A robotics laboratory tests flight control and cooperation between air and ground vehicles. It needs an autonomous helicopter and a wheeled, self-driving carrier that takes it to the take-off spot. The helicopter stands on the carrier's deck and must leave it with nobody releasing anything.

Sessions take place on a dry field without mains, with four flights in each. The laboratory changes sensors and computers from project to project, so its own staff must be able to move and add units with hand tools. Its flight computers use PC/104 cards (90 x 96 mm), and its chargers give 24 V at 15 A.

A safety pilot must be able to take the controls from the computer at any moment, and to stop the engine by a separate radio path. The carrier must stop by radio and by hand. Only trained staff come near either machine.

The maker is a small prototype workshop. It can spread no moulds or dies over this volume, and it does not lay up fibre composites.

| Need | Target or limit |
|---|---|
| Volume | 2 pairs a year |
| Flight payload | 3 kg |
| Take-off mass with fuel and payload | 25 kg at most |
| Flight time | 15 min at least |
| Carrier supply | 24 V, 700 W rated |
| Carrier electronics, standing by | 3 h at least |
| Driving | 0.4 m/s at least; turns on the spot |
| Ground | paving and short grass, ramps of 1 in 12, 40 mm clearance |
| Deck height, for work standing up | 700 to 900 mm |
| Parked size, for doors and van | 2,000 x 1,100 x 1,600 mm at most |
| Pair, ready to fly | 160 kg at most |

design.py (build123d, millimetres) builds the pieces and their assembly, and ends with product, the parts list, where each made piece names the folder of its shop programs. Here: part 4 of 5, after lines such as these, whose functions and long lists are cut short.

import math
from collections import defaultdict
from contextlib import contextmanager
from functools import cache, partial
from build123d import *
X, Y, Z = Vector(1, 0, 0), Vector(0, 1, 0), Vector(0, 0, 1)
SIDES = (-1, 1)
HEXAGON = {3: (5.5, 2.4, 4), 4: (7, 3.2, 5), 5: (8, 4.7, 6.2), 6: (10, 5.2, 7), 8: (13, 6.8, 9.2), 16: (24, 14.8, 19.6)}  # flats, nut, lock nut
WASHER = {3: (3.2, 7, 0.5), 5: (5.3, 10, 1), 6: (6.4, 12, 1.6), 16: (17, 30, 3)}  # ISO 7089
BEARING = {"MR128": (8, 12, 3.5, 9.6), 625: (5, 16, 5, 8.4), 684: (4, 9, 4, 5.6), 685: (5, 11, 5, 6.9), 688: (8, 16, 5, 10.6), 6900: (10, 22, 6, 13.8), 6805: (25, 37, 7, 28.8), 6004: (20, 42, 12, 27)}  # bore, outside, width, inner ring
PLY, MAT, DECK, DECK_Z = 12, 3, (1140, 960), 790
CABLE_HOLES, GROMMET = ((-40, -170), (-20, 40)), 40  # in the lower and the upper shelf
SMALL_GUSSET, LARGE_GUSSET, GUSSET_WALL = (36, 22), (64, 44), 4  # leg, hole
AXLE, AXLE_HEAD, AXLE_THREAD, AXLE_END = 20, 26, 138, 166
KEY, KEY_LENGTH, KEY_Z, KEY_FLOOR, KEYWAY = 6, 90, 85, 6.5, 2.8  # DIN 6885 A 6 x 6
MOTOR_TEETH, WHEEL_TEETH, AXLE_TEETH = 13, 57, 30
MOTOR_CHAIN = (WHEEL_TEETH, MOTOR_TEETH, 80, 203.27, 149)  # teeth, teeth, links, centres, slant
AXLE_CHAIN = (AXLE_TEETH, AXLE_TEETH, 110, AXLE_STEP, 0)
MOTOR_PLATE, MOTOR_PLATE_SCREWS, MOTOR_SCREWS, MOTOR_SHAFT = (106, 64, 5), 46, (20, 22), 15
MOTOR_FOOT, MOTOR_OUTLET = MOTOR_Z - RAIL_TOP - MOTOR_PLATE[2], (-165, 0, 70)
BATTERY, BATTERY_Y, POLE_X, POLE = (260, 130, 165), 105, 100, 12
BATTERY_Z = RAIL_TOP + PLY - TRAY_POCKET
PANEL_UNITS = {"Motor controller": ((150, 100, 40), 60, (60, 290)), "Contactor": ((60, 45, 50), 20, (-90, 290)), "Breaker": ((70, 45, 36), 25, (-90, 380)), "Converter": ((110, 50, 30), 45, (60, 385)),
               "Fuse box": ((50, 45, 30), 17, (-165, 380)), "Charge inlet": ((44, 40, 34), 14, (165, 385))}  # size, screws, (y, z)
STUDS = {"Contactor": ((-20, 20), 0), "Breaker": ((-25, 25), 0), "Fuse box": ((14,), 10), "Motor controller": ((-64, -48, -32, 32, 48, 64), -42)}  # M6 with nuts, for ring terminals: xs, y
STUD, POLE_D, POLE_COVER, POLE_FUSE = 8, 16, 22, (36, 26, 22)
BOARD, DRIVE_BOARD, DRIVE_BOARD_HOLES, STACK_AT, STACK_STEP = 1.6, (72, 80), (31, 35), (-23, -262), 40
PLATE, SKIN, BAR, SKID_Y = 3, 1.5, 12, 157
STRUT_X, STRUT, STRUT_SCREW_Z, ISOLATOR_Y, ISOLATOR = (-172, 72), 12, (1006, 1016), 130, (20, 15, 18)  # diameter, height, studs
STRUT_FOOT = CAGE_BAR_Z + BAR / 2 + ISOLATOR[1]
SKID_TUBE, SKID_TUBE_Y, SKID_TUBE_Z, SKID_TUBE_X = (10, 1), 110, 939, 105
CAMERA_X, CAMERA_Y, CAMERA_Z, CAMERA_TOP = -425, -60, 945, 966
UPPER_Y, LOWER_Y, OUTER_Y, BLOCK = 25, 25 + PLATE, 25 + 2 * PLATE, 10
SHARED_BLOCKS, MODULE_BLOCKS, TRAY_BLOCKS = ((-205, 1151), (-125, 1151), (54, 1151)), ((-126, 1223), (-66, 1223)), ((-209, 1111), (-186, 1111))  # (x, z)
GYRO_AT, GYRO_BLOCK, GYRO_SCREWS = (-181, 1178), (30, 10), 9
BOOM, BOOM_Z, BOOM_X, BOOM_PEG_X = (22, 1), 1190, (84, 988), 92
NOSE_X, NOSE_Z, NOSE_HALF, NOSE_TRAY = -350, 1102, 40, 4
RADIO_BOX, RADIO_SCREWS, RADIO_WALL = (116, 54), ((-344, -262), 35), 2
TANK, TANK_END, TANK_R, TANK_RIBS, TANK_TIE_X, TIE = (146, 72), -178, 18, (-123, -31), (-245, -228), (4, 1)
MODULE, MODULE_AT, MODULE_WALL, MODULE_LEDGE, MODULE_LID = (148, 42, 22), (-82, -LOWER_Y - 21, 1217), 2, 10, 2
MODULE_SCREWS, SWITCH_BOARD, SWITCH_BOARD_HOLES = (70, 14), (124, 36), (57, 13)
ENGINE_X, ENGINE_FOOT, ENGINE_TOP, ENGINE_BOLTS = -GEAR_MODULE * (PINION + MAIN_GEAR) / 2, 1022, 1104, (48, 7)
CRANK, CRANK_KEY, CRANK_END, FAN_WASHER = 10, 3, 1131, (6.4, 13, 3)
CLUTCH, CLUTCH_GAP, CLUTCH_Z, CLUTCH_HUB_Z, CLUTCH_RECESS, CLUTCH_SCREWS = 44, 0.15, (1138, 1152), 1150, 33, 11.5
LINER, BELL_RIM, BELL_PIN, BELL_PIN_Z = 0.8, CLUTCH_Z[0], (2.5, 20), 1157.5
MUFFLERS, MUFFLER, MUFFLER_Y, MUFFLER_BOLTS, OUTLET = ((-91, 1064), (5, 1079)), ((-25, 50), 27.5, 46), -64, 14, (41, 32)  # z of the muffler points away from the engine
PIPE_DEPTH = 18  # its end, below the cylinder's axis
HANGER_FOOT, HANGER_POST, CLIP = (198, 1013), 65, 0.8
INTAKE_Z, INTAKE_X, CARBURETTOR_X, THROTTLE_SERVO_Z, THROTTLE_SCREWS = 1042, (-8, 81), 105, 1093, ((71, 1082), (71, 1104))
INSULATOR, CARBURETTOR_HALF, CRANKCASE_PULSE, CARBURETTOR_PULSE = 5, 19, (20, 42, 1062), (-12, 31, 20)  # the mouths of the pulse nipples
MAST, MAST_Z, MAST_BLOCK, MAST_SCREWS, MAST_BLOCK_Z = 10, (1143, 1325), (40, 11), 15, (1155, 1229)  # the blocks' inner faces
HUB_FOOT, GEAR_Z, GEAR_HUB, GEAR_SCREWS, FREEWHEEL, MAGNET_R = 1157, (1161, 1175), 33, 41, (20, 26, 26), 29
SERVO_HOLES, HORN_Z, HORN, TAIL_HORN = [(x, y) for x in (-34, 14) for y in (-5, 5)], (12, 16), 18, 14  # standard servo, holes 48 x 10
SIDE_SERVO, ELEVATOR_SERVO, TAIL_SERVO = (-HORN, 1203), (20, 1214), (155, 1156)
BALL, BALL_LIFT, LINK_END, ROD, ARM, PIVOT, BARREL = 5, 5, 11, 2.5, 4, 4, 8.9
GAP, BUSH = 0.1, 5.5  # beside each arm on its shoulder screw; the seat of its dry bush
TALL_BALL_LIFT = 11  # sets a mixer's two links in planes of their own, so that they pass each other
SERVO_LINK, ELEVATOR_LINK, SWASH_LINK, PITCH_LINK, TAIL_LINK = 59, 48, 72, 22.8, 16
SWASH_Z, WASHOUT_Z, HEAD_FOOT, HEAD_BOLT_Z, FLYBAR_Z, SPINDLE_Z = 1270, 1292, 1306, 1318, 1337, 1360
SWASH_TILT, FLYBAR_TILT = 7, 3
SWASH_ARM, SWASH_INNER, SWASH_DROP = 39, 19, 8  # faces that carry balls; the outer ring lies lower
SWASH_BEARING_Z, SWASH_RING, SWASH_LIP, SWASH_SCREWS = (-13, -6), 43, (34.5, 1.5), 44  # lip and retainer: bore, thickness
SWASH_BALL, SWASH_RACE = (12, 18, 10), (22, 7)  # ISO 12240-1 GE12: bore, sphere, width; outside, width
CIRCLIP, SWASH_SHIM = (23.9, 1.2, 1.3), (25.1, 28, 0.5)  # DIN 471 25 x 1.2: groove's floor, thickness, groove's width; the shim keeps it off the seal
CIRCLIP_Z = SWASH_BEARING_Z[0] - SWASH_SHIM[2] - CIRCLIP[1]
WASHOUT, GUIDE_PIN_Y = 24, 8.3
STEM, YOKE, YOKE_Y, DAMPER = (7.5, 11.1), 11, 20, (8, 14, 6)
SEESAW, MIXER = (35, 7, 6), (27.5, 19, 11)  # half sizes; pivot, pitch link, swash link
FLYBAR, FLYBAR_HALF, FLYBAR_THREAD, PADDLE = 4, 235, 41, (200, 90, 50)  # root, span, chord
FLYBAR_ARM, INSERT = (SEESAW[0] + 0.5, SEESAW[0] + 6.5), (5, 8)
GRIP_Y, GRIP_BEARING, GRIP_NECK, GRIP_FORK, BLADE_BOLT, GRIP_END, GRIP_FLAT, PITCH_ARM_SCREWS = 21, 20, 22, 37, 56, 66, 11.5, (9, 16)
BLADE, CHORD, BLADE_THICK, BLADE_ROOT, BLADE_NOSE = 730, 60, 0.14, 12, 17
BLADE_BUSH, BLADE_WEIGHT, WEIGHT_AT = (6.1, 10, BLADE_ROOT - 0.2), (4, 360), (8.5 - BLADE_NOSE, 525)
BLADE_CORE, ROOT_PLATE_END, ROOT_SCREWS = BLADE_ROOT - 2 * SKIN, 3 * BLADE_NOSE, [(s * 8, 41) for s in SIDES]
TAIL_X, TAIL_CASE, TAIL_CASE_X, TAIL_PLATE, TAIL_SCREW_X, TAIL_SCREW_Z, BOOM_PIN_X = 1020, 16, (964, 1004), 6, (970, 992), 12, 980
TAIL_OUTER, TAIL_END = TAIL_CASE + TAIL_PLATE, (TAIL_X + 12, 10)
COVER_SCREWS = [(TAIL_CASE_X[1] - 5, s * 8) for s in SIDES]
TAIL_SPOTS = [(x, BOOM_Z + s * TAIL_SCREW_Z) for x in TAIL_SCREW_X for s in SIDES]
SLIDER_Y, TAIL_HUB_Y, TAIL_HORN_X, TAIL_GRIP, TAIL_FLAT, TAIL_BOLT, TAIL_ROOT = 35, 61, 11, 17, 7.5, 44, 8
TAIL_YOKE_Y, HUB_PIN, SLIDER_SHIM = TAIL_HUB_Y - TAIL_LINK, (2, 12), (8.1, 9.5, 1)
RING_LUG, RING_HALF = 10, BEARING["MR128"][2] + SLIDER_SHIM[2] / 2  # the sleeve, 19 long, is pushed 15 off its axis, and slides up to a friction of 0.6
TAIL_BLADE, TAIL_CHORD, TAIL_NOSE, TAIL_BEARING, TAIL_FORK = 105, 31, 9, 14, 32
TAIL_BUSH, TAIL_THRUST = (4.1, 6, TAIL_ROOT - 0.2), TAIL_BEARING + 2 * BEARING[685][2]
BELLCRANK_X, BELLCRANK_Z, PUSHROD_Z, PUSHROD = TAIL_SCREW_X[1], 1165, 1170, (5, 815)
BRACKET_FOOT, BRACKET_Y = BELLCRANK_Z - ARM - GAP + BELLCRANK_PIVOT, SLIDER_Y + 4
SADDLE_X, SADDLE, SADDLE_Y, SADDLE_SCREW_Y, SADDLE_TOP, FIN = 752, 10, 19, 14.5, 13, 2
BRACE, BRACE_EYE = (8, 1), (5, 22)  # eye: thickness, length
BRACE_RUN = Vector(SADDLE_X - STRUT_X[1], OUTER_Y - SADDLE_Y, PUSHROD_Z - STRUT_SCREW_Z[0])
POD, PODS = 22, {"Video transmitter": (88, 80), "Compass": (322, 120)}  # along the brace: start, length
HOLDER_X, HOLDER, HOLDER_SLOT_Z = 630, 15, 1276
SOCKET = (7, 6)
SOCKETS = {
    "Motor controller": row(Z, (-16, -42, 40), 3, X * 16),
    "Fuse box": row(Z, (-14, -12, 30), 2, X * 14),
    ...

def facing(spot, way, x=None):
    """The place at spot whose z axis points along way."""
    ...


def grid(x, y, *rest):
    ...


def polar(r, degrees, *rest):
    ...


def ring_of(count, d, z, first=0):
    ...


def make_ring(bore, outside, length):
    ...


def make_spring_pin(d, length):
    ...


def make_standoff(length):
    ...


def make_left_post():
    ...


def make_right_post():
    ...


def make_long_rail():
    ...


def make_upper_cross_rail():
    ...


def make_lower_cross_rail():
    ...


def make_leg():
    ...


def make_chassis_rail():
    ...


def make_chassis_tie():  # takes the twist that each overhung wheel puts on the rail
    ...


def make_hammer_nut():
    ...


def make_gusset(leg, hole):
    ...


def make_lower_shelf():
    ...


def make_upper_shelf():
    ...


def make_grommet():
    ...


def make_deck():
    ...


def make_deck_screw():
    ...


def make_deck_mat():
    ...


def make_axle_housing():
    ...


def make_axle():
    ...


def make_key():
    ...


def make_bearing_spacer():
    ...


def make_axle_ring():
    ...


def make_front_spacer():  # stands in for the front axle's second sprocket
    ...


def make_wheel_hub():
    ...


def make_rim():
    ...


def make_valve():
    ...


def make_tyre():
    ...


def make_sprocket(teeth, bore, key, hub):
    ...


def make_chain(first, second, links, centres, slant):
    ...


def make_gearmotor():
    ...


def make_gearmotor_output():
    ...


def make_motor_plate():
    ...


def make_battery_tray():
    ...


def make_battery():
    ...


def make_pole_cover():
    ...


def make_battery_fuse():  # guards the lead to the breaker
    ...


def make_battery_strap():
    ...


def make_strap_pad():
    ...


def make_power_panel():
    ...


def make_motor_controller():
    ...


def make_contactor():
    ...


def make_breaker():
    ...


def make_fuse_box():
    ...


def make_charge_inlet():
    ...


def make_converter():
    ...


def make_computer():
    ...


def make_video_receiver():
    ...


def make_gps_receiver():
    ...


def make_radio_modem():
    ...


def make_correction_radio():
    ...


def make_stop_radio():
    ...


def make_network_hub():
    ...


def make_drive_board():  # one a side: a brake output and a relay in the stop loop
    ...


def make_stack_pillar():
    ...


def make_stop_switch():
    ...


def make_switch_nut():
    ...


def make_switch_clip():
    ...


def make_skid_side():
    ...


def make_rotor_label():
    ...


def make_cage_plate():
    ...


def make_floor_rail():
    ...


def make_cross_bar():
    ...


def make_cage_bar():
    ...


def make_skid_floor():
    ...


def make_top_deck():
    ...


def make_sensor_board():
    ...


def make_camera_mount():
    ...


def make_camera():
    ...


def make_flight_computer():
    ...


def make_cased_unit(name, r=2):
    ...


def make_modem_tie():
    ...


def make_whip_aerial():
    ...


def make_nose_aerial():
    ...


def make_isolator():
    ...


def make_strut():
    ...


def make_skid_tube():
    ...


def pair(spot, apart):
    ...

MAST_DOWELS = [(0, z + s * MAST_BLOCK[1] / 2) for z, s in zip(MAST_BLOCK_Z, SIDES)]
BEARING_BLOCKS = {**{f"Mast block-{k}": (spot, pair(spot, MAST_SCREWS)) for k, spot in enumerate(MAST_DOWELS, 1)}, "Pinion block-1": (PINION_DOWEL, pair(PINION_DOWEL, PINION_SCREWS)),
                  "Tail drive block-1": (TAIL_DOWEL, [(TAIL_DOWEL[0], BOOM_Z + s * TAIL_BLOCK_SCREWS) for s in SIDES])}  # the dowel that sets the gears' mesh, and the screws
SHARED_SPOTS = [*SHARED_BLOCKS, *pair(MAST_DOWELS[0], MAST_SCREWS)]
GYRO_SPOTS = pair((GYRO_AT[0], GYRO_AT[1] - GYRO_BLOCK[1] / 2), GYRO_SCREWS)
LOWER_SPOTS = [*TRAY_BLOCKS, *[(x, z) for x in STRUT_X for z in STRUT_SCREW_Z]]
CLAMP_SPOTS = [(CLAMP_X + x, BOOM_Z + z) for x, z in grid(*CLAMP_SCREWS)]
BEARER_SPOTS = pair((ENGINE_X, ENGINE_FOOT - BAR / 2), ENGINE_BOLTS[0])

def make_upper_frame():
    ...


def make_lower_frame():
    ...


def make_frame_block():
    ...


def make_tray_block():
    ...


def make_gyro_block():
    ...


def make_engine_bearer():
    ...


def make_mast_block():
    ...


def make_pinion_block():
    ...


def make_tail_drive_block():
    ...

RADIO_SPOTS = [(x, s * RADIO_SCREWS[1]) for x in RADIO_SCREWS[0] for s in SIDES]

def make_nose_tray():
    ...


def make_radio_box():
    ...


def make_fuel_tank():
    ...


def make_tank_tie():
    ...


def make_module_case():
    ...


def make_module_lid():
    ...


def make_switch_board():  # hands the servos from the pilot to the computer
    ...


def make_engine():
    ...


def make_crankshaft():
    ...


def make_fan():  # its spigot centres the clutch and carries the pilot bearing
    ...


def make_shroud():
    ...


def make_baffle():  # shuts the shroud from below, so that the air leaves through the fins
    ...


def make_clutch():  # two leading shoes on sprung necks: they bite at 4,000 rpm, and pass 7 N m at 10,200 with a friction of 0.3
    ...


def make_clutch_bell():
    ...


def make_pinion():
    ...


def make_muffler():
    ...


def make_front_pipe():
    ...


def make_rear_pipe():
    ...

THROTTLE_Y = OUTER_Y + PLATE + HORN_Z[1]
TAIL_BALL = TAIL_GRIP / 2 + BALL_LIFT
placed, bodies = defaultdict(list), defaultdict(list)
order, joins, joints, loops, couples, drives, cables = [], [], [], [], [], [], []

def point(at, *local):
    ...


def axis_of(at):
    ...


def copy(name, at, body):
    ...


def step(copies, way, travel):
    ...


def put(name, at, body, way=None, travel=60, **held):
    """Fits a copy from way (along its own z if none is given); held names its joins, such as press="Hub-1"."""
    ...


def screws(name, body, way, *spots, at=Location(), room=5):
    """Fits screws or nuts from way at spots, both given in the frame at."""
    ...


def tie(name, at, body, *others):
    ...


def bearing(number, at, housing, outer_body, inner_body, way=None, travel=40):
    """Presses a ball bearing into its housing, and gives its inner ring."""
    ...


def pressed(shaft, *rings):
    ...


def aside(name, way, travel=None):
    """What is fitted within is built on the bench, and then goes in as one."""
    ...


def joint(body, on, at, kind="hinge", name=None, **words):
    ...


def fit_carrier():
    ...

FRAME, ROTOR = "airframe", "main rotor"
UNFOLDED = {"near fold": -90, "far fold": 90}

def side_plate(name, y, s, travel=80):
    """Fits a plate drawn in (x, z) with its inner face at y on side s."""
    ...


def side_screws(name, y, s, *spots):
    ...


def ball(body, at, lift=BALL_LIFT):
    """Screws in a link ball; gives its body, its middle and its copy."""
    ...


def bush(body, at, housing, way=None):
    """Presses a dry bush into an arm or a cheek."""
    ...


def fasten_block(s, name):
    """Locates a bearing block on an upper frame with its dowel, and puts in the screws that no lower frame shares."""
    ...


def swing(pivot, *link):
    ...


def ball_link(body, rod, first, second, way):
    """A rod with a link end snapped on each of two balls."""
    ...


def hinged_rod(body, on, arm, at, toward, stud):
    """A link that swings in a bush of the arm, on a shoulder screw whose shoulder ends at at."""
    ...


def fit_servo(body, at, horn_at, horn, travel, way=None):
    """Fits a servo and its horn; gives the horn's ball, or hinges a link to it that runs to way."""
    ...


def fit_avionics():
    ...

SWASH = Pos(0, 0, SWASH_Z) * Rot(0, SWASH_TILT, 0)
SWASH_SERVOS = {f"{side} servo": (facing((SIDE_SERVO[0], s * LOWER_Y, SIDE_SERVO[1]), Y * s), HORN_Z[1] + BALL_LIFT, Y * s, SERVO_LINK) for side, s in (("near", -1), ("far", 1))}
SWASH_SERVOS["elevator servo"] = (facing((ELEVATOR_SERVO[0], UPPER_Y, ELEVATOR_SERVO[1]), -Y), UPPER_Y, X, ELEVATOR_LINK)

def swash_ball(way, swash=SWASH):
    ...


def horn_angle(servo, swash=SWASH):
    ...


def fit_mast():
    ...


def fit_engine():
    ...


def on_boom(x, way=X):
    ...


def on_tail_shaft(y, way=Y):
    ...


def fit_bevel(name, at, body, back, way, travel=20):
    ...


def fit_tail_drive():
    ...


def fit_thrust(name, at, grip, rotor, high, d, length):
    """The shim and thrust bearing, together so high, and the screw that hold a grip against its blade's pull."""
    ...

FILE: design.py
def fit_tail_rotor(driver):
    rotor, slider, ring = "tail rotor", "tail pitch", "slider ring"
    with aside("tail shaft", X, 60):
        shaft = put("Tail shaft", on_tail_shaft(0), rotor)
        gear = fit_bevel("Mitre gear", on_tail_shaft(0, -Y), rotor, TAIL_CASE, -Y)
        put("Tail collar", on_tail_shaft(TAIL_CASE, -Y), rotor, Y, 70)
        screws("Set screw M3x3", rotor, X, (5.5, 0, 3.2), at=on_tail_shaft(TAIL_CASE, -Y))
    for s in SIDES:
        with aside(f"tail plate {s}", Y * s, 70):
            plate = put("Tail plate", facing((0, s * TAIL_CASE, BOOM_Z), Y * s), FRAME)
            pressed(shaft, bearing(685, on_tail_shaft(s * TAIL_CASE, Y * s), plate, FRAME, rotor, Y * -s))
    put("Fin", facing((0, -TAIL_OUTER, 0), -Y), FRAME)
    side_screws("Cap screw M3x16", TAIL_OUTER + FIN, -1, *TAIL_SPOTS[:2])
    side_screws("Cap screw M3x12", TAIL_OUTER, -1, *TAIL_SPOTS[2:])
    side_screws("Cap screw M3x12", TAIL_OUTER, 1, *TAIL_SPOTS[::2])
    put("Bellcrank bracket", Pos(), FRAME, Y)
    side_screws("Cap screw M3x30", BRACKET_Y, 1, *TAIL_SPOTS[1::2])
    put("Gear cover", Pos(0, 0, BOOM_Z), FRAME, X)
    screws("Button screw M3x6", FRAME, Z, *[(*spot, BOOM_Z + TAIL_CASE + SKIN) for spot in COVER_SCREWS])
    joint(rotor, FRAME, on_tail_shaft(0))
    couples.append({"follows": rotor, "drive": "tail drive", "ratio": -1, "between": [gear, driver]})
    joint(slider, rotor, on_tail_shaft(SLIDER_Y), "slide")
    joint(ring, slider, on_tail_shaft(SLIDER_Y))
    grips = {side: facing((TAIL_X, TAIL_HUB_Y, BOOM_Z), X * s, Z * -s) for side, s in (("front", -1), ("rear", 1))}
    with aside("pitch slider", Y, 60):
        sleeve = put("Slider sleeve", on_tail_shaft(SLIDER_Y), slider)
        with aside(ring, Y, 30):
            at = facing((TAIL_X, SLIDER_Y, BOOM_Z), Y, -Z)
            housing, shim = put("Slider ring", at, ring), SLIDER_SHIM[2]
            pressed(sleeve, bearing("MR128", at * Pos(0, 0, -RING_HALF), housing, ring, slider, -Y))
            put("Slider shim", at * Pos(0, 0, -shim / 2), slider)
            pressed(sleeve, bearing("MR128", at * Pos(0, 0, shim / 2), housing, ring, slider))
            _, lug, _ = ball(ring, at * facing((RING_LUG, 0, 0), X))
        for k in range(2):
            put("Slider shim", at * Pos(0, 0, RING_HALF + k * shim), slider)
        yoke = put("Tail yoke", on_tail_shaft(TAIL_YOKE_Y), slider, press=sleeve)  # pressed home on the shims
        for side, at in grips.items():
            horn = point(at, TAIL_BALL, 0, TAIL_HORN_X)
            hinged_rod(f"{side} tail link", slider, yoke, facing(horn - Y * TAIL_LINK - axis_of(at) * BARREL, -axis_of(at)), horn, 14)
            loops.append({"type": "ball", "between": [f"{side} tail link", f"{side} tail grip"], "at": horn})
    at = Pos(BELLCRANK_X, SLIDER_Y, BELLCRANK_Z)
    with aside("bellcrank", -Z, 30):
        lever = put("Bellcrank", at * Pos(0, 0, -ARM), "bellcrank")
        bush("bellcrank", at * Pos(0, 0, -ARM), lever, -Z)
        bush("bellcrank", Pos(BELLCRANK_X, SLIDER_Y, BRACKET_FOOT - GAP - ARM), lever)
        crank = ball("bellcrank", at * Pos(0, -SLIDER_Y, 0))
    put("Bellcrank screw", facing((BELLCRANK_X, SLIDER_Y, BRACKET_FOOT), -Z), FRAME)
    joint("bellcrank", FRAME, at)
    loops.append({"type": "slot", "between": ["bellcrank", ring], "at": lug.position, "axis": Y, "along": Z})
    with aside("tail hub", Y, 40):
        at = facing((TAIL_X, TAIL_HUB_Y, BOOM_Z), X)
        hub = put("Tail hub", at, rotor)
        for side, grip in grips.items():
            body = f"{side} tail grip"
            housing = put("Tail grip", grip, body, travel=30)
            for k in range(2):
                pressed(hub, bearing(685, grip * Pos(0, 0, TAIL_BEARING + k * BEARING[685][2]), housing, body, rotor))
            fit_thrust("Tail thrust", grip * Pos(0, 0, TAIL_THRUST), body, rotor, 5, 3, 8)
            ball(body, grip * facing((TAIL_GRIP / 2, 0, TAIL_HORN_X), X))
            joint(body, rotor, grip)
        for (side, grip), s in zip(grips.items(), SIDES):
            body, bolt = f"{side} tail grip", facing(point(grip, 0, 0, TAIL_BOLT), Y * s, X * s)
            with aside(f"{side} tail blade", -Z, 60):
                leaf = put("Tail blade", bolt, f"{side} tail blade")
                put("Tail bush", bolt * Pos(0, 0, -TAIL_BUSH[2] / 2), f"{side} tail blade", glue=leaf)
            screws("Cap screw M4x20", body, Z, (0, 0, TAIL_FLAT), at=facing(bolt.position, -Y))
            screws("Lock nut M4", body, Z, (0, 0, TAIL_FLAT), at=facing(bolt.position, Y))
            joint(f"{side} tail blade", body, bolt, range=[-194, 20], holds_by=[bodies[body][0], leaf])
            UNFOLDED[f"{side} tail blade"] = -90
    pin = put("Hub pin", at * facing((0, -HUB_PIN[1] / 2, 0), Y), rotor, press=shaft)
    joins.append([pin, hub, "press"])
    return crank


def fit_frames():
    """Screws the drive to the far frames piece by piece, and closes the near ones over it; gives the boom, its mitre gear and the servos' balls."""
    side_plate("Upper frame", UPPER_Y, 1)
    at, rear = SWASH_SERVOS["elevator servo"][0], point(swash_ball(X), 0, 0, BALL_LIFT)
    fit_servo("elevator servo", at * Rot(0, 0, 180), at * Rot(0, 0, horn_angle("elevator servo")), "Elevator horn", [-21, 41], rear)
    loops.append({"type": "ball", "between": ["elevator link", "outer swash"], "at": rear})
    fit_mast()
    fasten_block(1, "Mast block-1")
    fasten_block(1, "Mast block-2")
    fit_engine()
    fasten_block(1, "Pinion block-1")
    side_plate("Lower frame", LOWER_Y, 1)
    side_screws("Cap screw M3x12", OUTER_Y, 1, *pair(MAST_DOWELS[0], MAST_SCREWS))
    side_screws("Cap screw M5x12", OUTER_Y, 1, *BEARER_SPOTS)
    for name, spots, screw, y in (("Frame block", SHARED_BLOCKS, "M3x12", OUTER_Y), ("Frame block", MODULE_BLOCKS, "M3x10", LOWER_Y), ("Tray block", TRAY_BLOCKS, "M3x10", OUTER_Y)):
        for x, z in spots:
            put(name, Pos(x, 0, z), FRAME, -Y)
            side_screws(f"Cap screw {screw}", y, 1, (x, z))
    put("Hall sensor", facing((SHARED_BLOCKS[2][0] - BLOCK / 2, 0, GEAR_Z[0] - 7.5), -X), FRAME, -Y, glue="Frame block-3")
    stand = put("Gyro block", Pos(GYRO_AT[0], 0, GYRO_AT[1] - GYRO_BLOCK[1] / 2), FRAME)
    side_screws("Button screw M3x10", LOWER_Y, 1, *GYRO_SPOTS)
    put("Gyro", Pos(GYRO_AT[0], 0, GYRO_AT[1]), FRAME, glue=stand)  # on foam tape
    boom, driver = fit_tail_drive()
    fasten_block(1, "Tail drive block-1")
    side_screws("Cap screw M3x65", LOWER_Y, 1, *CLAMP_SPOTS)
    side_plate("Upper frame", UPPER_Y, -1)
    for name in BEARING_BLOCKS:
        fasten_block(-1, name)
    side_screws("Button screw M3x10", LOWER_Y, -1, *GYRO_SPOTS)
    tips = {}
    for side, s in (("near", -1), ("far", 1)):
        servo = f"{side} servo"
        at = SWASH_SERVOS[servo][0]
        tips[side] = fit_servo(servo, at, at * Rot(0, 0, horn_angle(servo)), "Servo horn", sorted([-22 * s, 40 * s]))
    side_plate("Lower frame", LOWER_Y, -1)
    side_screws("Cap screw M3x12", OUTER_Y, -1, *SHARED_SPOTS)
    side_screws("Cap screw M3x10", OUTER_Y, -1, *TRAY_BLOCKS)
    side_screws("Cap screw M5x12", OUTER_Y, -1, *BEARER_SPOTS)
    with aside("skids", -Z, 100):
        for x in STRUT_X:
            put("Strut", facing((x - STRUT / 2, 0, 0), X), FRAME, Z)
        for s in SIDES:
            put("Skid tube", facing((SKID_TUBE_X, s * SKID_TUBE_Y, SKID_TUBE_Z), Y, -X), FRAME, -X, 300)
            screws("Set screw M4x6", FRAME, Y * s, *[(x, s * (SKID_TUBE_Y + SKID_TUBE[0] / 2 + 6), SKID_TUBE_Z) for x in STRUT_X])
    for s in SIDES:
        side_screws("Cap screw M3x10", OUTER_Y, s, *[spot for spot in LOWER_SPOTS if spot not in (*TRAY_BLOCKS, (STRUT_X[1], STRUT_SCREW_Z[0]))])
    side_plate("Tail servo plate", LOWER_Y, -1)
    side_screws("Lock nut M3", OUTER_Y, -1, *CLAMP_SPOTS[2:])
    side_screws("Lock nut M3", LOWER_Y, -1, CLAMP_SPOTS[1])
    side_screws("Hanger post", LOWER_Y, -1, CLAMP_SPOTS[0])
    at = facing((TAIL_SERVO[0], -LOWER_Y, TAIL_SERVO[1]), Y)
    tips["tail"] = fit_servo("tail servo", at, at * Rot(0, 0, -90), "Tail horn", [-34, 25])  # 28 to -20 degrees of pitch
    side_plate("Throttle plate", OUTER_Y, 1)
    side_screws("Cap screw M3x10", OUTER_Y + PLATE, 1, *THROTTLE_SCREWS)
    screws("Lock nut M3", FRAME, -Y, *[(x, LOWER_Y, z) for x, z in THROTTLE_SCREWS], room=-12)
    at = facing((CARBURETTOR_X, OUTER_Y + PLATE, THROTTLE_SERVO_Z), Y, -X)
    tip = fit_servo("throttle servo", at, at * Rot(0, 0, 180), "Servo horn", [-38, 38])
    ball_link("throttle link", "Stud M2.5x40", tip, ball("throttle", facing((CARBURETTOR_X + HORN, THROTTLE_Y, INTAKE_Z), Y)), Y)
    return boom, driver, tips


def fit_head(tips):
    halves = {"near": Rot(0, 0, 0), "far": Rot(0, 0, 180)}
    with aside("swashplate", Z, 90):
        ring = put("Inner swash", SWASH, "cyclic")
        step([copy("Swash race", SWASH, "cyclic"), copy("Swash ball", Pos(0, 0, SWASH_Z), "collective")], axis_of(SWASH), 30)
        pressed(ring, "Swash race-1")
        put("Swash bush", Pos(0, 0, SWASH_Z - SWASH_BALL[2] / 2), "collective", press="Swash ball-1")
        inner = {(side, key): ball("cyclic", SWASH * half * facing(way * SWASH_INNER, way)) for side, half in halves.items() for key, way in (("mixer", X), ("washout", -Y))}
        with aside("outer swash", -axis_of(SWASH), 30):
            at, below = SWASH * Pos(0, 0, SWASH_BEARING_Z[0]), -axis_of(SWASH)
            pressed(ring, bearing(6805, at, put("Outer swash", SWASH, "outer swash"), "outer swash", "cyclic", below))
            put("Swash retainer", at * Pos(0, 0, -SWASH_LIP[1]), "outer swash", below)
            screws("Button screw M3x8", "outer swash", -Z, *ring_of(4, SWASH_SCREWS, -SWASH_LIP[1], 45), at=at)
            ball("outer swash", swash_ball(X))
            outer = [ball("outer swash", swash_ball(Y * s)) for s in SIDES]
        put("Swash shim", at * Pos(0, 0, -SWASH_SHIM[2]), "cyclic", below, 10)
        put("Circlip", SWASH * Pos(0, 0, CIRCLIP_Z), "cyclic", below, 10, snap=ring)
    joint("collective", ROTOR, Pos(0, 0, SWASH_Z), "slide")
    joint("cyclic", "collective", SWASH, "ball")
    joint("outer swash", "cyclic", at)
    for side, s, top in zip(halves, SIDES, outer):
        ball_link(f"{side} servo link", "Servo rod", tips[side], top, Y * s)
    washout = {}
    with aside("washout", Z, 70):
        put("Washout slider", Pos(0, 0, WASHOUT_Z), "washout")
        joint("washout", ROTOR, Pos(0, 0, WASHOUT_Z), "slide")
        for side, half in halves.items():
            at, arm, low = half * facing((BARREL, 0, WASHOUT_Z), X), f"{side} washout arm", inner[side, "washout"][1].position
            lever = put("Washout arm", at * Pos(0, 0, GAP), arm)
            bush(arm, at * Pos(0, 0, GAP), lever)
            put("Pivot screw", at, "washout")
            joint(arm, "washout", at)
            washout[side] = ball(arm, at * facing((WASHOUT, 0, GAP + ARM / 2), X))
            hinged_rod(f"{side} radius link", arm, lever, at * Pos(-WASHOUT, 0, 0), low, 20)
            loops.append({"type": "ball", "between": [f"{side} radius link", "cyclic"], "at": low})
    seesaw, links = Pos(0, 0, FLYBAR_Z) * Rot(0, FLYBAR_TILT, 0), []
    with aside("head", Z, 60):
        head = put("Head block", Pos(), ROTOR)
        for s in SIDES:
            put("Guide pin", facing((0, s * GUIDE_PIN_Y, HEAD_FOOT + 6), -Z), ROTOR, press=head)
            bush(ROTOR, facing((0, s * (SEESAW[1] + GAP), FLYBAR_Z), Y * s), head)
        put("Head button", Pos(0, 0, SPINDLE_Z + YOKE), ROTOR)
        screws("Button screw M3x8", ROTOR, Z, (0, 0, SPINDLE_Z + YOKE + 3))
        housing = put("Seesaw", seesaw, "flybar teeter", Plane(seesaw).x_dir, 80)
        # Parked, the folded blades hold the flybar through the mixers; in flight the air moves it freely
        joint("flybar teeter", ROTOR, seesaw * facing((0, 0, 0), Y), range=[-13 - FLYBAR_TILT, 13 - FLYBAR_TILT], holds_by=["Blade holder-1", "Main blade-1"])
        joint("flybar", "flybar teeter", seesaw * facing((0, 0, 0), X))
        rings = [bearing(684, seesaw * half * facing((SEESAW[0] - BEARING[684][2], 0, 0), X), housing, "flybar teeter", "flybar") for half in halves.values()]
        pressed(put("Flybar", seesaw * facing((-FLYBAR_HALF, 0, 0), X), "flybar", travel=300), *rings)
        spindle = put("Spindle", facing((0, 0, SPINDLE_Z), Y), ROTOR, travel=100)
        for side, half in halves.items():
            end, mixer = seesaw * half, f"{side} mixer"
            put("Pivot screw", end * facing((0, -SEESAW[1], 0), -Y), "flybar teeter", travel=15)
            put("Flybar shim", end * facing((SEESAW[0], 0, 0), X), "flybar", travel=220)
            pivot = end * facing((MIXER[0], -SEESAW[1], 0), -Y)
            arm = swing(pivot * Pos(0, 0, GAP), (MIXER[2] - MIXER[0], 0, ARM + BALL_LIFT), inner[side, "mixer"][1].position, SWASH_LINK)
            bush(mixer, arm, put("Mixing arm", arm, mixer, travel=15))
            put("Pivot screw", pivot, "flybar teeter", travel=15)
            joint(mixer, "flybar teeter", pivot)
            up, down = (ball(mixer, arm * Pos(x - MIXER[0], 0, ARM), lift) for x, lift in zip(MIXER[1:], (TALL_BALL_LIFT, BALL_LIFT)))
            grip = swing(half * facing((0, -GRIP_Y, SPINDLE_Z), -Y), (MIXER[1], 0, -BALL_LIFT), up[1].position, PITCH_LINK)
            links.append((f"{side} swash link", "Swash rod", inner[side, "mixer"], down, Plane(half).x_dir - Plane(half).y_dir))
            links.append((f"{side} pitch link", "Stud M2.5x12", up, fit_grip(side, grip, head, spindle), Plane(half).x_dir))
        for side, half in halves.items():
            end = seesaw * half
            put("Flybar arm", end * Pos(0, 0, -3), "flybar", Plane(end).x_dir, 260)
            screws("Set screw M3x4", "flybar", -Y, (sum(FLYBAR_ARM) / 2, -FLYBAR / 2 - 4, 0), at=end)
            at = end * facing((PADDLE[0], 0, 0), X)
            put("Nut M4", at * Pos(0, 0, -HEXAGON[4][1]), "flybar")  # jams the paddle at its pitch
            with aside(f"{side} paddle", axis_of(at), 60):
                put("Paddle insert", at * Rot(180, 0, 0), "flybar", press=put("Paddle", at, "flybar"))  # knurled and melted in
            links.append((f"{side} flybar link", "Short rod", washout[side], ball("flybar", end * facing((0, WASHOUT, 0), Y)), Plane(half).y_dir))
    screws("Head bolt M4x30", ROTOR, -Y, (0, -STEM[1], HEAD_BOLT_Z))
    screws("Lock nut M4", ROTOR, Y, (0, STEM[1], HEAD_BOLT_Z), room=-8)
    for link in links:
        ball_link(*link)


def fit_grip(side, at, head, spindle):
    """A grip with its bearings on the spindle; gives the ball of its pitch arm."""
    body, width = f"{side} grip", BEARING[688][2]
    pressed(spindle, put("Damper", at * Pos(0, 0, YOKE_Y - GRIP_Y - DAMPER[2]), ROTOR, press=head))
    put("Grip shim", at * Pos(0, 0, YOKE_Y - GRIP_Y), ROTOR)
    with aside(body, axis_of(at), 60):
        grip = put("Blade grip", at, body)
        pressed(spindle, bearing(688, at, grip, body, ROTOR, -axis_of(at)), bearing(688, at * Pos(0, 0, GRIP_BEARING), grip, body, ROTOR, travel=60))
        put("Pitch arm", at * facing((0, 4, 0), -Y), body, Plane(at).x_dir)
        screws("Cap screw M3x8", body, X, *[(GRIP_FLAT + 3, 0, z) for z in PITCH_ARM_SCREWS], at=at, room=12)
        horn = ball(body, at * facing((MIXER[1], 0, 0), -Z))
    at = at * Pos(0, 0, GRIP_BEARING + width)
    fit_thrust("Thrust", at, body, ROTOR, 5.5, 5, 12)
    joint(body, ROTOR, at)
    return horn


def fit_blades(boom):
    put("Blade holder", facing((HOLDER_X, 0, 0), X), FRAME, Z, press=boom)
    for side, grip, s in zip(("near", "far"), placed["Blade grip"], SIDES):
        body = f"{side} grip"
        at = grip * facing((0, 0, BLADE_BOLT), -Y) * Rot(0, 0, 90 * s)
        with aside(f"{side} blade", Y * s, 90):
            leaf = put("Main blade", at, f"{side} fold")
            put("Blade bush", at * Pos(0, 0, -BLADE_BUSH[2] / 2), f"{side} fold", glue=leaf)
            plates = [put("Root plate", at * Rot(0, turn, 0) * Pos(0, 0, BLADE_CORE / 2), f"{side} fold", glue=leaf) for turn in (0, 180)]
            screws("Cap screw M3x20", f"{side} fold", -Z, *[(*spot, -BLADE_ROOT / 2) for spot in ROOT_SCREWS], at=at)
            screws("Lock nut M3", f"{side} fold", Z, *[(*spot, BLADE_ROOT / 2) for spot in ROOT_SCREWS], at=at)
            put("Blade weight", at * Pos(*WEIGHT_AT), f"{side} fold", glue=leaf)
        screws("Blade bolt M6x32", body, Y, (0, GRIP_FLAT, BLADE_BOLT), at=grip)
        screws("Lock nut M6", body, -Y, (0, -GRIP_FLAT, BLADE_BOLT), at=grip)
        joint(f"{side} fold", body, grip * facing((0, 0, BLADE_BOLT), Y), range=sorted([0, 190 * s]), holds_by=[bodies[body][0], plates[0]])


def fit_braces():
    at = on_boom(SADDLE_X - SADDLE / 2)
    put("Lower saddle", at, FRAME, -Z)
    put("Upper saddle", at, FRAME, Z)
    put("Stabiliser", Pos(SADDLE_X, 0, BOOM_Z + SADDLE_TOP), FRAME)
    screws("Cap screw M3x20", FRAME, Z, *[(SADDLE_X, s * SADDLE_SCREW_Y, BOOM_Z + SADDLE_TOP + FIN) for s in SIDES])
    thick, length = BRACE_EYE
    aft = Vector(BRACE_RUN.X, 0, BRACE_RUN.Z).normalized()
    for s in SIDES:
        foot, run = Vector(STRUT_X[1], s * (OUTER_Y + thick / 2), STRUT_SCREW_Z[0]), Vector(BRACE_RUN.X, -s * BRACE_RUN.Y, BRACE_RUN.Z)
        at = facing(foot, run.normalized(), Z.cross(run).normalized())
        with aside(f"brace {s}", Y * s, 40):
            brace = put("Brace", at * Pos(0, 0, length + 0.1), FRAME)
            put("Brace end", facing(foot, Y * s, aft), FRAME, -run.normalized(), glue=brace)
            put("Brace end", facing(foot + run, Y * -s, -aft), FRAME, run.normalized(), glue=brace)
        side_screws("Cap screw M3x16", OUTER_Y + thick, s, (STRUT_X[1], STRUT_SCREW_Z[0]))
        side_screws("Cap screw M3x12", SADDLE_Y + thick, s, (SADDLE_X, PUSHROD_Z))
        for name, (start, long) in PODS.items() if s < 0 else ():
            pod = put(name, at * Pos(0, (POD + BRACE[0]) / 2, start), FRAME, -Y)
            for z in (start + 14, start + long - 18):
                tie("Pod tie", at * Pos(0, 0, z), FRAME, pod, brace)


def fit_nose():
    top = NOSE_Z + NOSE_TRAY
    tray = put("Nose tray", Pos(0, 0, NOSE_Z), FRAME, -X, 80)
    screws("Washer M3", FRAME, Z, *[(x, 0, z + BLOCK / 2) for x, z in TRAY_BLOCKS])
    screws("Cap screw M3x14", FRAME, Z, *[(x, 0, z + BLOCK / 2 + WASHER[3][2]) for x, z in TRAY_BLOCKS])
    put("Servo pack", Pos(NOSE_X + 36, 0, top), FRAME, glue=tray)  # packs, receivers and aerial sit on hook-and-loop tape
    put("Receiver", Pos(NOSE_X + 82, 0, top), FRAME, glue=tray)
    box = put("Radio box", Pos(0, 0, top), FRAME, travel=80)
    screws("Cap screw M3x8", FRAME, Z, *[(*spot, top + 4) for spot in RADIO_SPOTS], room=60)
    put("Stop receiver", facing((-281, -NOSE_HALF, 1124), -Y), FRAME, glue=box)
    put("Stop pack", Pos(-284, -12, top + RADIO_BOX[1]), FRAME, glue=box)
    put("Nose aerial", Pos(NOSE_X + 2, -28, top + RADIO_BOX[1]), FRAME, glue=box)
    tank = put("Fuel tank", Pos(TANK_END, 0, NOSE_Z - TANK[1] / 2), FRAME, -X, 200)
    for x in TANK_TIE_X:
        tie("Tank tie", Pos(x, 0, NOSE_Z), FRAME, tank, tray)
    at = Pos(*MODULE_AT)
    with aside("switch module", -Y, 60):
        put("Module case", at, FRAME)
        put("Switch board", at * Pos(0, 0, MODULE_LEDGE), FRAME)
        screws("Button screw M3x6", FRAME, Z, *grid(*SWITCH_BOARD_HOLES, MODULE_LEDGE + BOARD), at=at, room=15)
        put("Module lid", at * Pos(0, 0, MODULE[2]), FRAME)
        screws("Button screw M3x8", FRAME, Z, *grid(*MODULE_SCREWS, MODULE[2] + MODULE_LID), at=at)
    side_screws("Cap screw M3x55", LOWER_Y + MODULE[1], -1, *MODULE_BLOCKS)


def fit_exhaust():
    pipes = []
    for (x, z), name in zip(MUFFLERS, ("Front pipe", "Rear pipe")):
        at = facing((x, MUFFLER_Y, z), -Y)
        with aside(name, -Y, 80):
            muffler = put("Muffler", at, FRAME)
            pipes.append(put(name, at * Pos(OUTLET[0], -PIPE_DEPTH, OUTLET[1]) * Rot(0, 0, -90), FRAME, -Z, weld=muffler))
        screws("Cap screw M5x50", FRAME, Z, *[(0, s * MUFFLER_BOLTS, MUFFLER[2] - 6) for s in SIDES], at=at, room=12)
    y = LOWER_Y + HANGER_POST
    put("Pipe hanger", facing((0, -y, 0), -Y), FRAME)
    side_screws("Cap screw M3x10", y + FIN, -1, CLAMP_SPOTS[0])
    clip = put("Pipe clip", facing((HANGER_FOOT[0], -y - FIN, HANGER_FOOT[1]), -Y), FRAME)
    joins.extend([clip, pipe, "clamp"] for pipe in pipes)
    side_screws("Cap screw M3x10", y + FIN + CLIP, -1, HANGER_FOOT)
    screws("Lock nut M3", FRAME, Y, (HANGER_FOOT[0], -y, HANGER_FOOT[1]))


def fit_helicopter():
    joint(FRAME, "carrier", Pos(0, 0, DECK_Z), "slide", "take-off", range=[0, 500], loose=True)  # it stands unfastened on the mat, and flies freely from there
    with aside("helicopter", Z, 100):
        fit_avionics()
        with aside("airframe", Z, 200):
            boom, driver, tips = fit_frames()
            crank = fit_tail_rotor(driver)
            ball_link("pushrod", "Pushrod", tips["tail"], crank, Y)
            fit_braces()
            fit_nose()
            fit_head(tips)
        screws("Lock nut M6", FRAME, Z, *[(x, s * ISOLATOR_Y, STRUT_FOOT + 8) for x in STRUT_X for s in SIDES])
        fit_exhaust()
        fit_blades(boom)


# Cables: from end to end through the corners of their way
# Each holds as many cores as its plug has pins; the ties that fasten it every 100 or so are left off

def socket(name, k=0, lead=20, board=0):
    """The mouth of a socket, and the point that its lead runs straight out to."""
    spot, way = SOCKETS[name][k]
    mouth = spot if name.endswith("board") else spot + way * SOCKET[1]
    return [point(placed[name][board], *p) for p in (mouth, mouth + way * lead)]


def cable(body, d, colour, start, via, end, bend=4):
    """A cable whose corners are rounded to so many diameters, as far as there is room."""
    corners = [Vector(p) for p in (*start, *via, *end[::-1])]
    runs = [b - a for a, b in zip(corners, corners[1:])]
    room = [run.length * (0.9 if k in (0, len(runs) - 1) else 0.48) for k, run in enumerate(runs)]
    ways = [run.normalized() for run in runs]
    through = [[body, corners[0], ways[0]]]
    for k, corner in enumerate(corners[1:-1]):
        back = min(bend * d * math.tan(math.radians(ways[k].get_angle(ways[k + 1])) / 2) + 1, *room[k:k + 2])
        through += [[body, corner - ways[k] * back, ways[k]], [body, corner + ways[k + 1] * back, ways[k + 1]]]
    cables.append({"d": d, "finish": f"{colour} plastic", "through": [*through, [body, corners[-1], ways[-1]]]})


def shelf_hole(shelf, k, *heights):
    """Corners on the k-th of seven ways through a shelf's cable hole."""
    return [Vector(*CABLE_HOLES[shelf], z) + Vector(polar(12 * (k < 6), 60 * k)) for z in heights]


def wire_carrier():
    lead = partial(cable, "carrier")
    pole_z, side = BATTERY_Z + BATTERY[2] + 8, POLE_D / 2

    def stud(name, k, out):
        (xs, y), top = STUDS[name], PANEL_UNITS[name][0][2] + STUD
        return [point(placed[name][0], xs[k], y, top + z) for z in (0, out)]

    lead(7, "red", [(-POLE_X, side - BATTERY_Y, pole_z)], [], [(-POLE_X, BATTERY_Y - side, pole_z)])
    lead(7, "red", [(POLE_X + POLE_FUSE[0], BATTERY_Y, pole_z)], [(200, BATTERY_Y, pole_z)], stud("Breaker", 0, 60))
    lead(7, "red", stud("Breaker", 1, 44), [], stud("Contactor", 1, 30))
    lead(7, "red", stud("Breaker", 1, 26), [(385, 108, 425)], stud("Fuse box", 0, 32), 3)
    lead(7, "red", stud("Contactor", 0, 50), [], stud("Motor controller", 0, 60))
    lead(7, "black", [(POLE_X + side, -BATTERY_Y, pole_z)], [(190, -BATTERY_Y, pole_z)], stud("Motor controller", 5, 188))
    lead(4, "red", socket("Fuse box", 1, 70), [], socket("Converter", 0, 70))
    lead(4, "red", socket("Fuse box", 0, 86), [], socket("Charge inlet", 0, 82))
    lead(4, "black", socket("Converter", 1, 30), [], stud("Motor controller", 5, 18))
    lead(4, "black", socket("Charge inlet", 1, 26), [], stud("Motor controller", 5, 18))
    for board, s in enumerate(SIDES):
        outlet = point(placed["Gearmotor"][board], *MOTOR_OUTLET)
        *power, encoder, brake = ([outlet + (x, s * y, z) for z in (0, rise)] for x, y, rise in ((4, -3, 40), (4, 3, 47), (-3, 4, 58), (-3, -4, 110)))
        for core, k, out in zip(power, (3, 4) if s < 0 else (2, 1), (92, 80)):
            lead(5, "black", core, [core[1] + X * 193], stud("Motor controller", k, out))
        lead(4, "#6e2a26", encoder, [encoder[1] + X * 183], socket("Motor controller", 1 - s, 110))
        lead(3, "#6e2a26", brake, shelf_hole(0, 3 - s, 425, 545 + 45 * board), socket("Drive board", 1, 20, board))
    lead(4, "grey", socket("Motor controller", 1, 45), [(376, -130, 445), *shelf_hole(0, 0, 445, 534)], socket("Computer", 1))
    lead(6.5, "red", socket("Converter", 2, 30), [(401, -72, 447), *shelf_hole(0, 1, 447, 534)], socket("Computer", 2), 3)
    lead(4, "red", socket("Converter", 3, 30), [(401, -150, 435), *shelf_hole(0, 3, 435, 546)], socket("Drive board", 0))
    lead(3, "#6e2a26", socket("Contactor", 0, 30), [(395, 160, 232), (395, 160, 457), *shelf_hole(0, 5, 457, 546)], socket("Drive board", 2))
    switch = [point(placed["Stop switch"][0], 0, 0, z) for z in (-15, -34)]
    lead(4, "black", switch, [(-452, -257, 350), (-452, -205, 330), (-462, -195, 463), (-110, -210, 463), *shelf_hole(0, 6, 463, 622), *shelf_hole(1, 4, 622, 714), (-250, -20, 714)], socket("Stop radio", 2, 30))
    lead(3, "#8c3028", socket("Drive board", 2, 30, 1), [(-90, -260, 600), (-190, -310, 488), (-330, -300, 488), (-430, -250, 570), (-300, -200, 612), *shelf_hole(1, 3, 612, 704), (-240, -40, 704)],
         socket("Stop radio", 1, 50), 12)
    lead(3, "#8c3028", socket("Drive board", 2, 42, 1), [(-110, -240, 606), (-160, -270, 520), (-260, -250, 540), (-310, -215, 606), *shelf_hole(1, 6, 606, 744), (-240, -30, 744)],
         socket("Stop radio", 1, 40), 12)
    lead(4, "grey", socket("Drive board", 4), [(-11, -328, 546), (-11, -328, 587)], socket("Drive board", 4, board=1), 3)
    lead(5, "#d2b43c", socket("Drive board", 3, 22), [(-40, -335, 548), (-125, -335, 489), (-235, -335, 489), (-235, -300, 624), (23, -280, 624)], socket("Computer", 7, 18), 9)
    lead(5, "grey", socket("Computer", 5, 40), [*shelf_hole(1, 5, 534, 734), (-97, -80, 734)], socket("Network hub", 3, 30))
    lead(5, "#c8782c", socket("Computer", 4, 70), [(-30, 60, 520), *shelf_hole(1, 1, 580, 675), (218, 50, 675)], socket("Radio modem", 0, 18), 3)
    lead(5, "black", socket("Video receiver", 0, 45), [(-397, -220, 524), (-300, -220, 585), (-80, -92, 585)], socket("Computer", 3, 90), 6)
    lead(3, "#8c3028", socket("Video receiver", 1, 75), [(-440, -230, 500), (-330, -260, 560), (-250, -280, 488), (-140, -250, 500), (-110, -205, 612), (20, -200, 612)], socket("Computer", 0, 21), 12)
    lead(4, "#d2b43c", socket("GPS receiver", 0, 130), [], socket("Network hub", 1, 40), 10)
    lead(4, "#d2b43c", socket("GPS receiver", 1, 30), [(-190, -255, 652), (-100, -100, 696), (-50, -15, 696), (5, 0, 696), *shelf_hole(1, 0, 696, 534)], socket("Computer", 6, 25), 8)
    lead(4, "black", socket("GPS receiver", 2, 60), [(-140, -150, 750), (120, 140, 750)], socket("Correction radio", 0, 40))
    lead(3, "black", socket("GPS receiver", 3, 360), [], socket("GPS aerial", 0, 44))
    lead(3, "black", socket("Stop radio", 0, 20), [(-255, -250, 652), (-160, -345, 652), (-235, -345, 652), (-235, -200, 652)], socket("Network hub", 0, 40), 6)


def wire_avionics():
    lead = partial(cable, FRAME)
    computer, board = partial(socket, "Flight computer"), partial(socket, "Sensor board")

    def pod(name):
        return [point(placed[name][0], 0, 0, z) for z in (0, -18)]

    lead(4, "red", socket("Avionics pack", 0, 36), [(-100, 40, 824)], socket("Regulator", 0, 138))
    lead(4, "red", socket("Avionics pack", 1), [(-84, 60, 870), (-42, 40, 870), (-42, -99, 870)], socket("Charge socket", 0, 25))  # passes in front of the payload
    lead(4, "red", socket("Regulator", 2, 55), [], computer(0, 16), 3)
    lead(3, "red", socket("Regulator", 1, 70), [(-360, -28, 925)], board(0, 22))
    lead(3, "white", socket("Ranger", 0, 64), [(-318, -30, 925)], board(1, 22))
    lead(3, "#b4463c", computer(1, 30), [(-262, -29, 848), (-262, -29, 935)], board(3, 32), 6)
    lead(3, "#b4463c", [(CAMERA_X + x, CAMERA_Y, CAMERA_Z) for x in (14, 40)], [], board(4))
    lead(3, "#b4463c", board(5, 40), [(-205, -80, 918), (-150, -58, 953), (90, -58, 953), (110, -56, 1025)], pod("Video transmitter"), 6)
    lead(3, "grey", computer(3, 14), [(-98, -45, 915.5)], socket("GPS card"))
    lead(3, "grey", computer(4, 24), [(-86, -35, 919.5), (-86, -88, 919.5), (55, -88, 919.5)], socket("Data modem"))
    lead(3, "black", computer(5, 12), [(-74, -47, 958), (90, -47, 958), (125, -52, 1008), (260, -36, 1044), (320, -40, 1068)], pod("Compass"))
    lead(3, "grey", computer(6, 154), [], socket("Inertial unit")[:1])
    lead(3, "#b4463c", socket("GPS aerial", 0, 14, 1), [(-362, -148, 912), (-200, -148, 919.5)], socket("GPS card", 1), 8)
    lead(3, "black", socket("Data modem", 1, 14), [(252, -14, 910), (272, -14, 902)], [point(placed["Whip aerial"][0], 0, 18, 6.5)])

def wire_airframe():
    lead = partial(cable, FRAME)
    board = partial(socket, "Switch board", lead=18)

    def servo(number, out=12):
        return [point(placed["Servo"][number], -30 - x, 0, -20) for x in (0, out)]

    lead(3, "black", socket("Flight computer", 2, 44), [(-110, -15, 925), (-150, -5, 945), (-150, -37, 985), (-150, -37, 1150), (-163, -37, 1200), (-163, -38, 1246.6)], board(0))
    lead(3, "#6e2a26", socket("Receiver", 0, 19), [(-226, -42, 1122), (-180, -43, 1135), (-162, -44, 1200), (-162, -46, 1246.6), (-130, -46, 1246.6)], board(1))
    lead(4, "#d2643c", socket("Receiver", 2, 19), [(-226, 50, 1115), (-275, 50, 1035), (-322, -10, 930)], socket("Sensor board", 2, 26))
    for k, colour in enumerate(("red", "black")):
        start, end = socket("Servo pack", k, 60), [spot + X * (4 * k - 2) for spot in board(9, lead=18 + 4 * k)]
        lead(2, colour, start, [start[1] - Y * 46, (-166 - 4 * k, end[1].Y, start[1].Z), (-166 - 4 * k, end[1].Y, end[1].Z)], end)
    lead(1.5, "black", [point(placed["Nose aerial"][0], x, 0, 4) for x in (14, 20)], [(-320, -38, 1163), (-228, -38, 1163), (-228, 0, 1163)], socket("Receiver", 1, 17))
    lead(2, "red", socket("Stop pack", 0, 10), [(-237, -46, 1169)], socket("Stop receiver", 1, 14))
    lead(1.5, "black", socket("Stop pack", 1, 5), [], socket("Stop receiver", 2)[:1])
    lead(2, "black", socket("Stop receiver", 0, 14), [(-190, -48, 1100), (-135, -50, 1033), (ENGINE_X, -50, 1033)], [(ENGINE_X, -38, 1033)])
    lead(2, "black", socket("Gyro", 0, 56), [(-104, 0, 1246.6)], board(2))
    lead(2, "black", servo(4), [(147, 14, 1128), (115, 60, 1150), (-70, 60, 1150), (-93, 36, 1200), (-93, 36, 1246.6)], board(3))
    lead(2, "black", servo(0), [(62, 58, 1182), (-55, 58, 1182), (-86, 36, 1215), (-86, 36, 1246.6)], board(4))
    lead(2, "black", servo(2, 30), [(-78, 8, 1246.6)], board(5))
    lead(2, "black", servo(1, 9), [(-57, -8, 1246.6)], board(6))
    lead(2, "black", socket("Hall sensor", 0, 30), [(42, -40, 1114), (58, -40, 1165), (52, -42, 1225), (25, -61, 1244), (-49, -61, 1246.6)], board(7))
    lead(2, "black", servo(3, 52), [(64, -36, 1222), (52, -36, 1230), (25, -55, 1248), (-38, -56, 1246.6)], board(8))
    outlet, inlet = point(placed["Fuel tank"][0], -42, -16, -42.5), point(placed["Carburettor"][0], 6, -6, -25)
    lead(5, "#e6b432", [outlet, outlet - Z * 22], [(-198, -44, 1003), (88, -44, 1003), (108, -40, 985)], [inlet, inlet - Z * 32])  # fuel line
    crankcase, pump = point(placed["Engine"][0], *CRANKCASE_PULSE), point(placed["Carburettor"][0], *CARBURETTOR_PULSE)
    lead(5, "black", [crankcase, crankcase + Y * 18], [], [pump, pump + Y * 20], 3)  # pulse hose


WHEEL = "pneumatic wheel 280 x 85 on a two-part 6 inch rim, 4 holes on 62, 150 kg"
GEARMOTOR = "worm gear motor 24 V 300 W, 30:1, 133 rpm, 14.6 N m, with spring brake and encoder"
ENGINE = "twin-cylinder two-stroke petrol engine 50 cm3 3.4 kW with magneto and pull starter"
CARBURETTOR = "diaphragm carburettor 13 mm with air filter"
SERVO = "hobby servo 40 x 20, 6 V, metal gears, 1.5 N m, 0.17 s, with its mounting set"
SPHERICAL = "spherical plain bearing GE12 C 12 x 22 x 10, PTFE-lined"
DRY_BUSH = "mild steel strip with sintered bronze and PTFE lining"
THRUST = "thrust ball bearing F8-16M 8 x 16 x 5"
SLIDER_BEARING = "deep groove ball bearing MR128 ZZ 8 x 12 x 3.5"
TAIL_THRUST_BEARING = "thrust ball bearing F5-11M 5 x 11 x 4.5"

if __name__ == "__main__":
    fit_carrier()
    wire_carrier()
    fit_helicopter()
    wire_avionics()
    wire_airframe()
    assembly = Compound(children=[
        *[at * make_standoff(6) for at in placed["Short standoff"]],  # Short standoff
        *[at * make_standoff(STACK_STEP) for at in placed["Tall standoff"]],  # Tall standoff
        *[at * make_left_post() for at in placed["Left post"]],  # Left post
        *[at * make_right_post() for at in placed["Right post"]],  # Right post
        *[at * make_long_rail() for at in placed["Long rail"]],  # Long rail
        *[at * make_upper_cross_rail() for at in placed["Upper cross rail"]],  # Upper cross rail
        *[at * make_lower_cross_rail() for at in placed["Lower cross rail"]],  # Lower cross rail
        *[at * make_leg() for at in placed["Leg"]],  # Leg
        *[at * make_chassis_rail() for at in placed["Chassis rail"]],  # Chassis rail
        *[at * make_chassis_tie() for at in placed["Chassis tie"]],  # Chassis tie
        *[at * make_hammer_nut() for at in placed["Hammer nut"]],  # Hammer nut
        *[at * make_gusset(*SMALL_GUSSET) for at in placed["Small gusset"]],  # Small gusset
        *[at * make_gusset(*LARGE_GUSSET) for at in placed["Large gusset"]],  # Large gusset
        *[at * make_lower_shelf() for at in placed["Lower shelf"]],  # Lower shelf
        *[at * make_upper_shelf() for at in placed["Upper shelf"]],  # Upper shelf
        *[at * make_grommet() for at in placed["Grommet"]],  # Grommet
        *[at * make_deck() for at in placed["Deck"]],  # Deck
        *[at * make_deck_screw() for at in placed["Deck screw"]],  # Deck screw
        *[at * make_deck_mat() for at in placed["Deck mat"]],  # Deck mat
        *[at * make_axle_housing() for at in placed["Axle housing"]],  # Axle housing
        *[at * make_axle() for at in placed["Axle"]],  # Axle
        *[at * make_key() for at in placed["Key"]],  # Key
        *[at * make_bearing_spacer() for at in placed["Bearing spacer"]],  # Bearing spacer
        *[at * make_axle_ring() for at in placed["Axle ring"]],  # Axle ring
        *[at * make_front_spacer() for at in placed["Front spacer"]],  # Front spacer
        *[at * make_wheel_hub() for at in placed["Wheel hub"]],  # Wheel hub
        *[at * make_rim() for at in placed["Rim"]],  # Rim
        *[at * make_valve() for at in placed["Valve"]],  # Valve
        *[at * make_tyre() for at in placed["Tyre"]],  # Tyre
        *[at * make_sprocket(AXLE_TEETH, AXLE, KEY, 40) for at in placed["Axle sprocket"]],  # Axle sprocket
        *[at * make_sprocket(WHEEL_TEETH, AXLE, KEY, 45) for at in placed["Wheel sprocket"]],  # Wheel sprocket
        *[at * make_sprocket(MOTOR_TEETH, MOTOR_SHAFT, 5, 28) for at in placed["Motor sprocket"]],  # Motor sprocket
        *[at * make_chain(*MOTOR_CHAIN) for at in placed["Motor chain"]],  # Motor chain
        *[at * make_chain(*AXLE_CHAIN) for at in placed["Axle chain"]],  # Axle chain
        *[at * make_gearmotor() for at in placed["Gearmotor"]],  # Gearmotor
        *[at * make_gearmotor_output() for at in placed["Gearmotor output"]],  # Gearmotor output
        *[at * make_motor_plate() for at in placed["Motor plate"]],  # Motor plate
        *[at * make_battery_tray() for at in placed["Battery tray"]],  # Battery tray
        *[at * make_battery() for at in placed["Battery"]],  # Battery
        *[at * make_pole_cover() for at in placed["Pole cover"]],  # Pole cover
        *[at * make_battery_fuse() for at in placed["Battery fuse"]],  # Battery fuse
        *[at * make_battery_strap() for at in placed["Battery strap"]],  # Battery strap
        *[at * make_strap_pad() for at in placed["Strap pad"]],  # Strap pad
        *[at * make_power_panel() for at in placed["Power panel"]],  # Power panel
        *[at * make_motor_controller() for at in placed["Motor controller"]],  # Motor controller
        *[at * make_contactor() for at in placed["Contactor"]],  # Contactor
        *[at * make_breaker() for at in placed["Breaker"]],  # Breaker
        *[at * make_fuse_box() for at in placed["Fuse box"]],  # Fuse box
        *[at * make_charge_inlet() for at in placed["Charge inlet"]],  # Charge inlet
        *[at * make_converter() for at in placed["Converter"]],  # Converter
        *[at * make_computer() for at in placed["Computer"]],  # Computer
        *[at * make_video_receiver() for at in placed["Video receiver"]],  # Video receiver
        *[at * make_gps_receiver() for at in placed["GPS receiver"]],  # GPS receiver
        *[at * make_radio_modem() for at in placed["Radio modem"]],  # Radio modem
        *[at * make_correction_radio() for at in placed["Correction radio"]],  # Correction radio
        *[at * make_stop_radio() for at in placed["Stop radio"]],  # Stop radio
        *[at * make_network_hub() for at in placed["Network hub"]],  # Network hub
        *[at * make_drive_board() for at in placed["Drive board"]],  # Drive board
        *[at * make_stack_pillar() for at in placed["Stack pillar"]],  # Stack pillar
        *[at * make_stop_switch() for at in placed["Stop switch"]],  # Stop switch
        *[at * make_switch_nut() for at in placed["Switch nut"]],  # Switch nut
        *[at * make_switch_clip() for at in placed["Switch clip"]],  # Switch clip
        *[at * make_skid_side() for at in placed["Skid side"]],  # Skid side
        *[at * make_rotor_label() for at in placed["Rotor label"]],  # Rotor label
        *[at * make_cage_plate() for at in placed["Cage plate"]],  # Cage plate
        *[at * make_floor_rail() for at in placed["Floor rail"]],  # Floor rail
        *[at * make_cross_bar() for at in placed["Cross bar"]],  # Cross bar
        *[at * make_cage_bar() for at in placed["Cage bar"]],  # Cage bar
        *[at * make_skid_floor() for at in placed["Skid floor"]],  # Skid floor
        *[at * make_top_deck() for at in placed["Top deck"]],  # Top deck
        *[at * make_sensor_board() for at in placed["Sensor board"]],  # Sensor board
        *[at * make_camera_mount() for at in placed["Camera mount"]],  # Camera mount
        *[at * make_camera() for at in placed["Camera"]],  # Camera
        *[at * make_flight_computer() for at in placed["Flight computer"]],  # Flight computer
        *[at * make_cased_unit("Inertial unit") for at in placed["Inertial unit"]],  # Inertial unit
        *[at * make_cased_unit("Ranger") for at in placed["Ranger"]],  # Ranger
        *[at * make_cased_unit("Regulator") for at in placed["Regulator"]],  # Regulator
        *[at * make_cased_unit("Charge socket") for at in placed["Charge socket"]],  # Charge socket
        *[at * make_cased_unit("GPS card") for at in placed["GPS card"]],  # GPS card
        *[at * make_cased_unit("Avionics pack") for at in placed["Avionics pack"]],  # Avionics pack
        *[at * make_cased_unit("Data modem") for at in placed["Data modem"]],  # Data modem
        *[at * make_modem_tie() for at in placed["Modem tie"]],  # Modem tie
        *[at * make_cased_unit("GPS aerial") for at in placed["GPS aerial"]],  # GPS aerial
        *[at * make_cased_unit("Gyro") for at in placed["Gyro"]],  # Gyro
        *[at * make_cased_unit("Receiver") for at in placed["Receiver"]],  # Receiver
        *[at * make_cased_unit("Servo pack") for at in placed["Servo pack"]],  # Servo pack
        *[at * make_cased_unit("Stop receiver") for at in placed["Stop receiver"]],  # Stop receiver
        *[at * make_cased_unit("Stop pack", 6) for at in placed["Stop pack"]],  # Stop pack
        *[at * make_cased_unit("Hall sensor") for at in placed["Hall sensor"]],  # Hall sensor
        *[at * make_whip_aerial() for at in placed["Whip aerial"]],  # Whip aerial
        *[at * make_nose_aerial() for at in placed["Nose aerial"]],  # Nose aerial
        *[at * make_isolator() for at in placed["Isolator"]],  # Isolator
        *[at * make_strut() for at in placed["Strut"]],  # Strut
        *[at * make_skid_tube() for at in placed["Skid tube"]],  # Skid tube
        *[at * make_upper_frame() for at in placed["Upper frame"]],  # Upper frame
        *[at * make_lower_frame() for at in placed["Lower frame"]],  # Lower frame
        *[at * make_frame_block() for at in placed["Frame block"]],  # Frame block
        *[at * make_tray_block() for at in placed["Tray block"]],  # Tray block
        *[at * make_gyro_block() for at in placed["Gyro block"]],  # Gyro block
        *[at * make_engine_bearer() for at in placed["Engine bearer"]],  # Engine bearer
        *[at * make_mast_block() for at in placed["Mast block"]],  # Mast block
        *[at * make_pinion_block() for at in placed["Pinion block"]],  # Pinion block
        *[at * make_tail_drive_block() for at in placed["Tail drive block"]],  # Tail drive block
        *[at * make_nose_tray() for at in placed["Nose tray"]],  # Nose tray
        *[at * make_radio_box() for at in placed["Radio box"]],  # Radio box
        *[at * make_fuel_tank() for at in placed["Fuel tank"]],  # Fuel tank
        *[at * make_tank_tie() for at in placed["Tank tie"]],  # Tank tie
        *[at * make_module_case() for at in placed["Module case"]],  # Module case
        *[at * make_module_lid() for at in placed["Module lid"]],  # Module lid
        *[at * make_switch_board() for at in placed["Switch board"]],  # Switch board
        *[at * make_engine() for at in placed["Engine"]],  # Engine
        *[at * make_crankshaft() for at in placed["Crankshaft"]],  # Crankshaft
        *[at * make_ring(*FAN_WASHER) for at in placed["Fan washer"]],  # Fan washer
        *[at * make_fan() for at in placed["Fan"]],  # Fan
        *[at * make_shroud() for at in placed["Shroud"]],  # Shroud
        *[at * make_baffle() for at in placed["Baffle"]],  # Baffle
        *[at * make_clutch() for at in placed["Clutch"]],  # Clutch
        *[at * make_ring(CLUTCH, CLUTCH + 2 * LINER - 0.05, CLUTCH_Z[1] - CLUTCH_Z[0]) for at in placed["Clutch liner"]],  # Clutch liner
        *[at * make_spring_pin(*BELL_PIN) for at in placed["Bell pin"]],  # Bell pin
        *[at * make_clutch_bell() for at in placed["Clutch bell"]],  # Clutch bell
        *[at * make_pinion() for at in placed["Pinion"]],  # Pinion
        *[at * make_muffler() for at in placed["Muffler"]],  # Muffler
        *[at * make_front_pipe() for at in placed["Front pipe"]],  # Front pipe
        *[at * make_rear_pipe() for at in placed["Rear pipe"]],  # Rear pipe
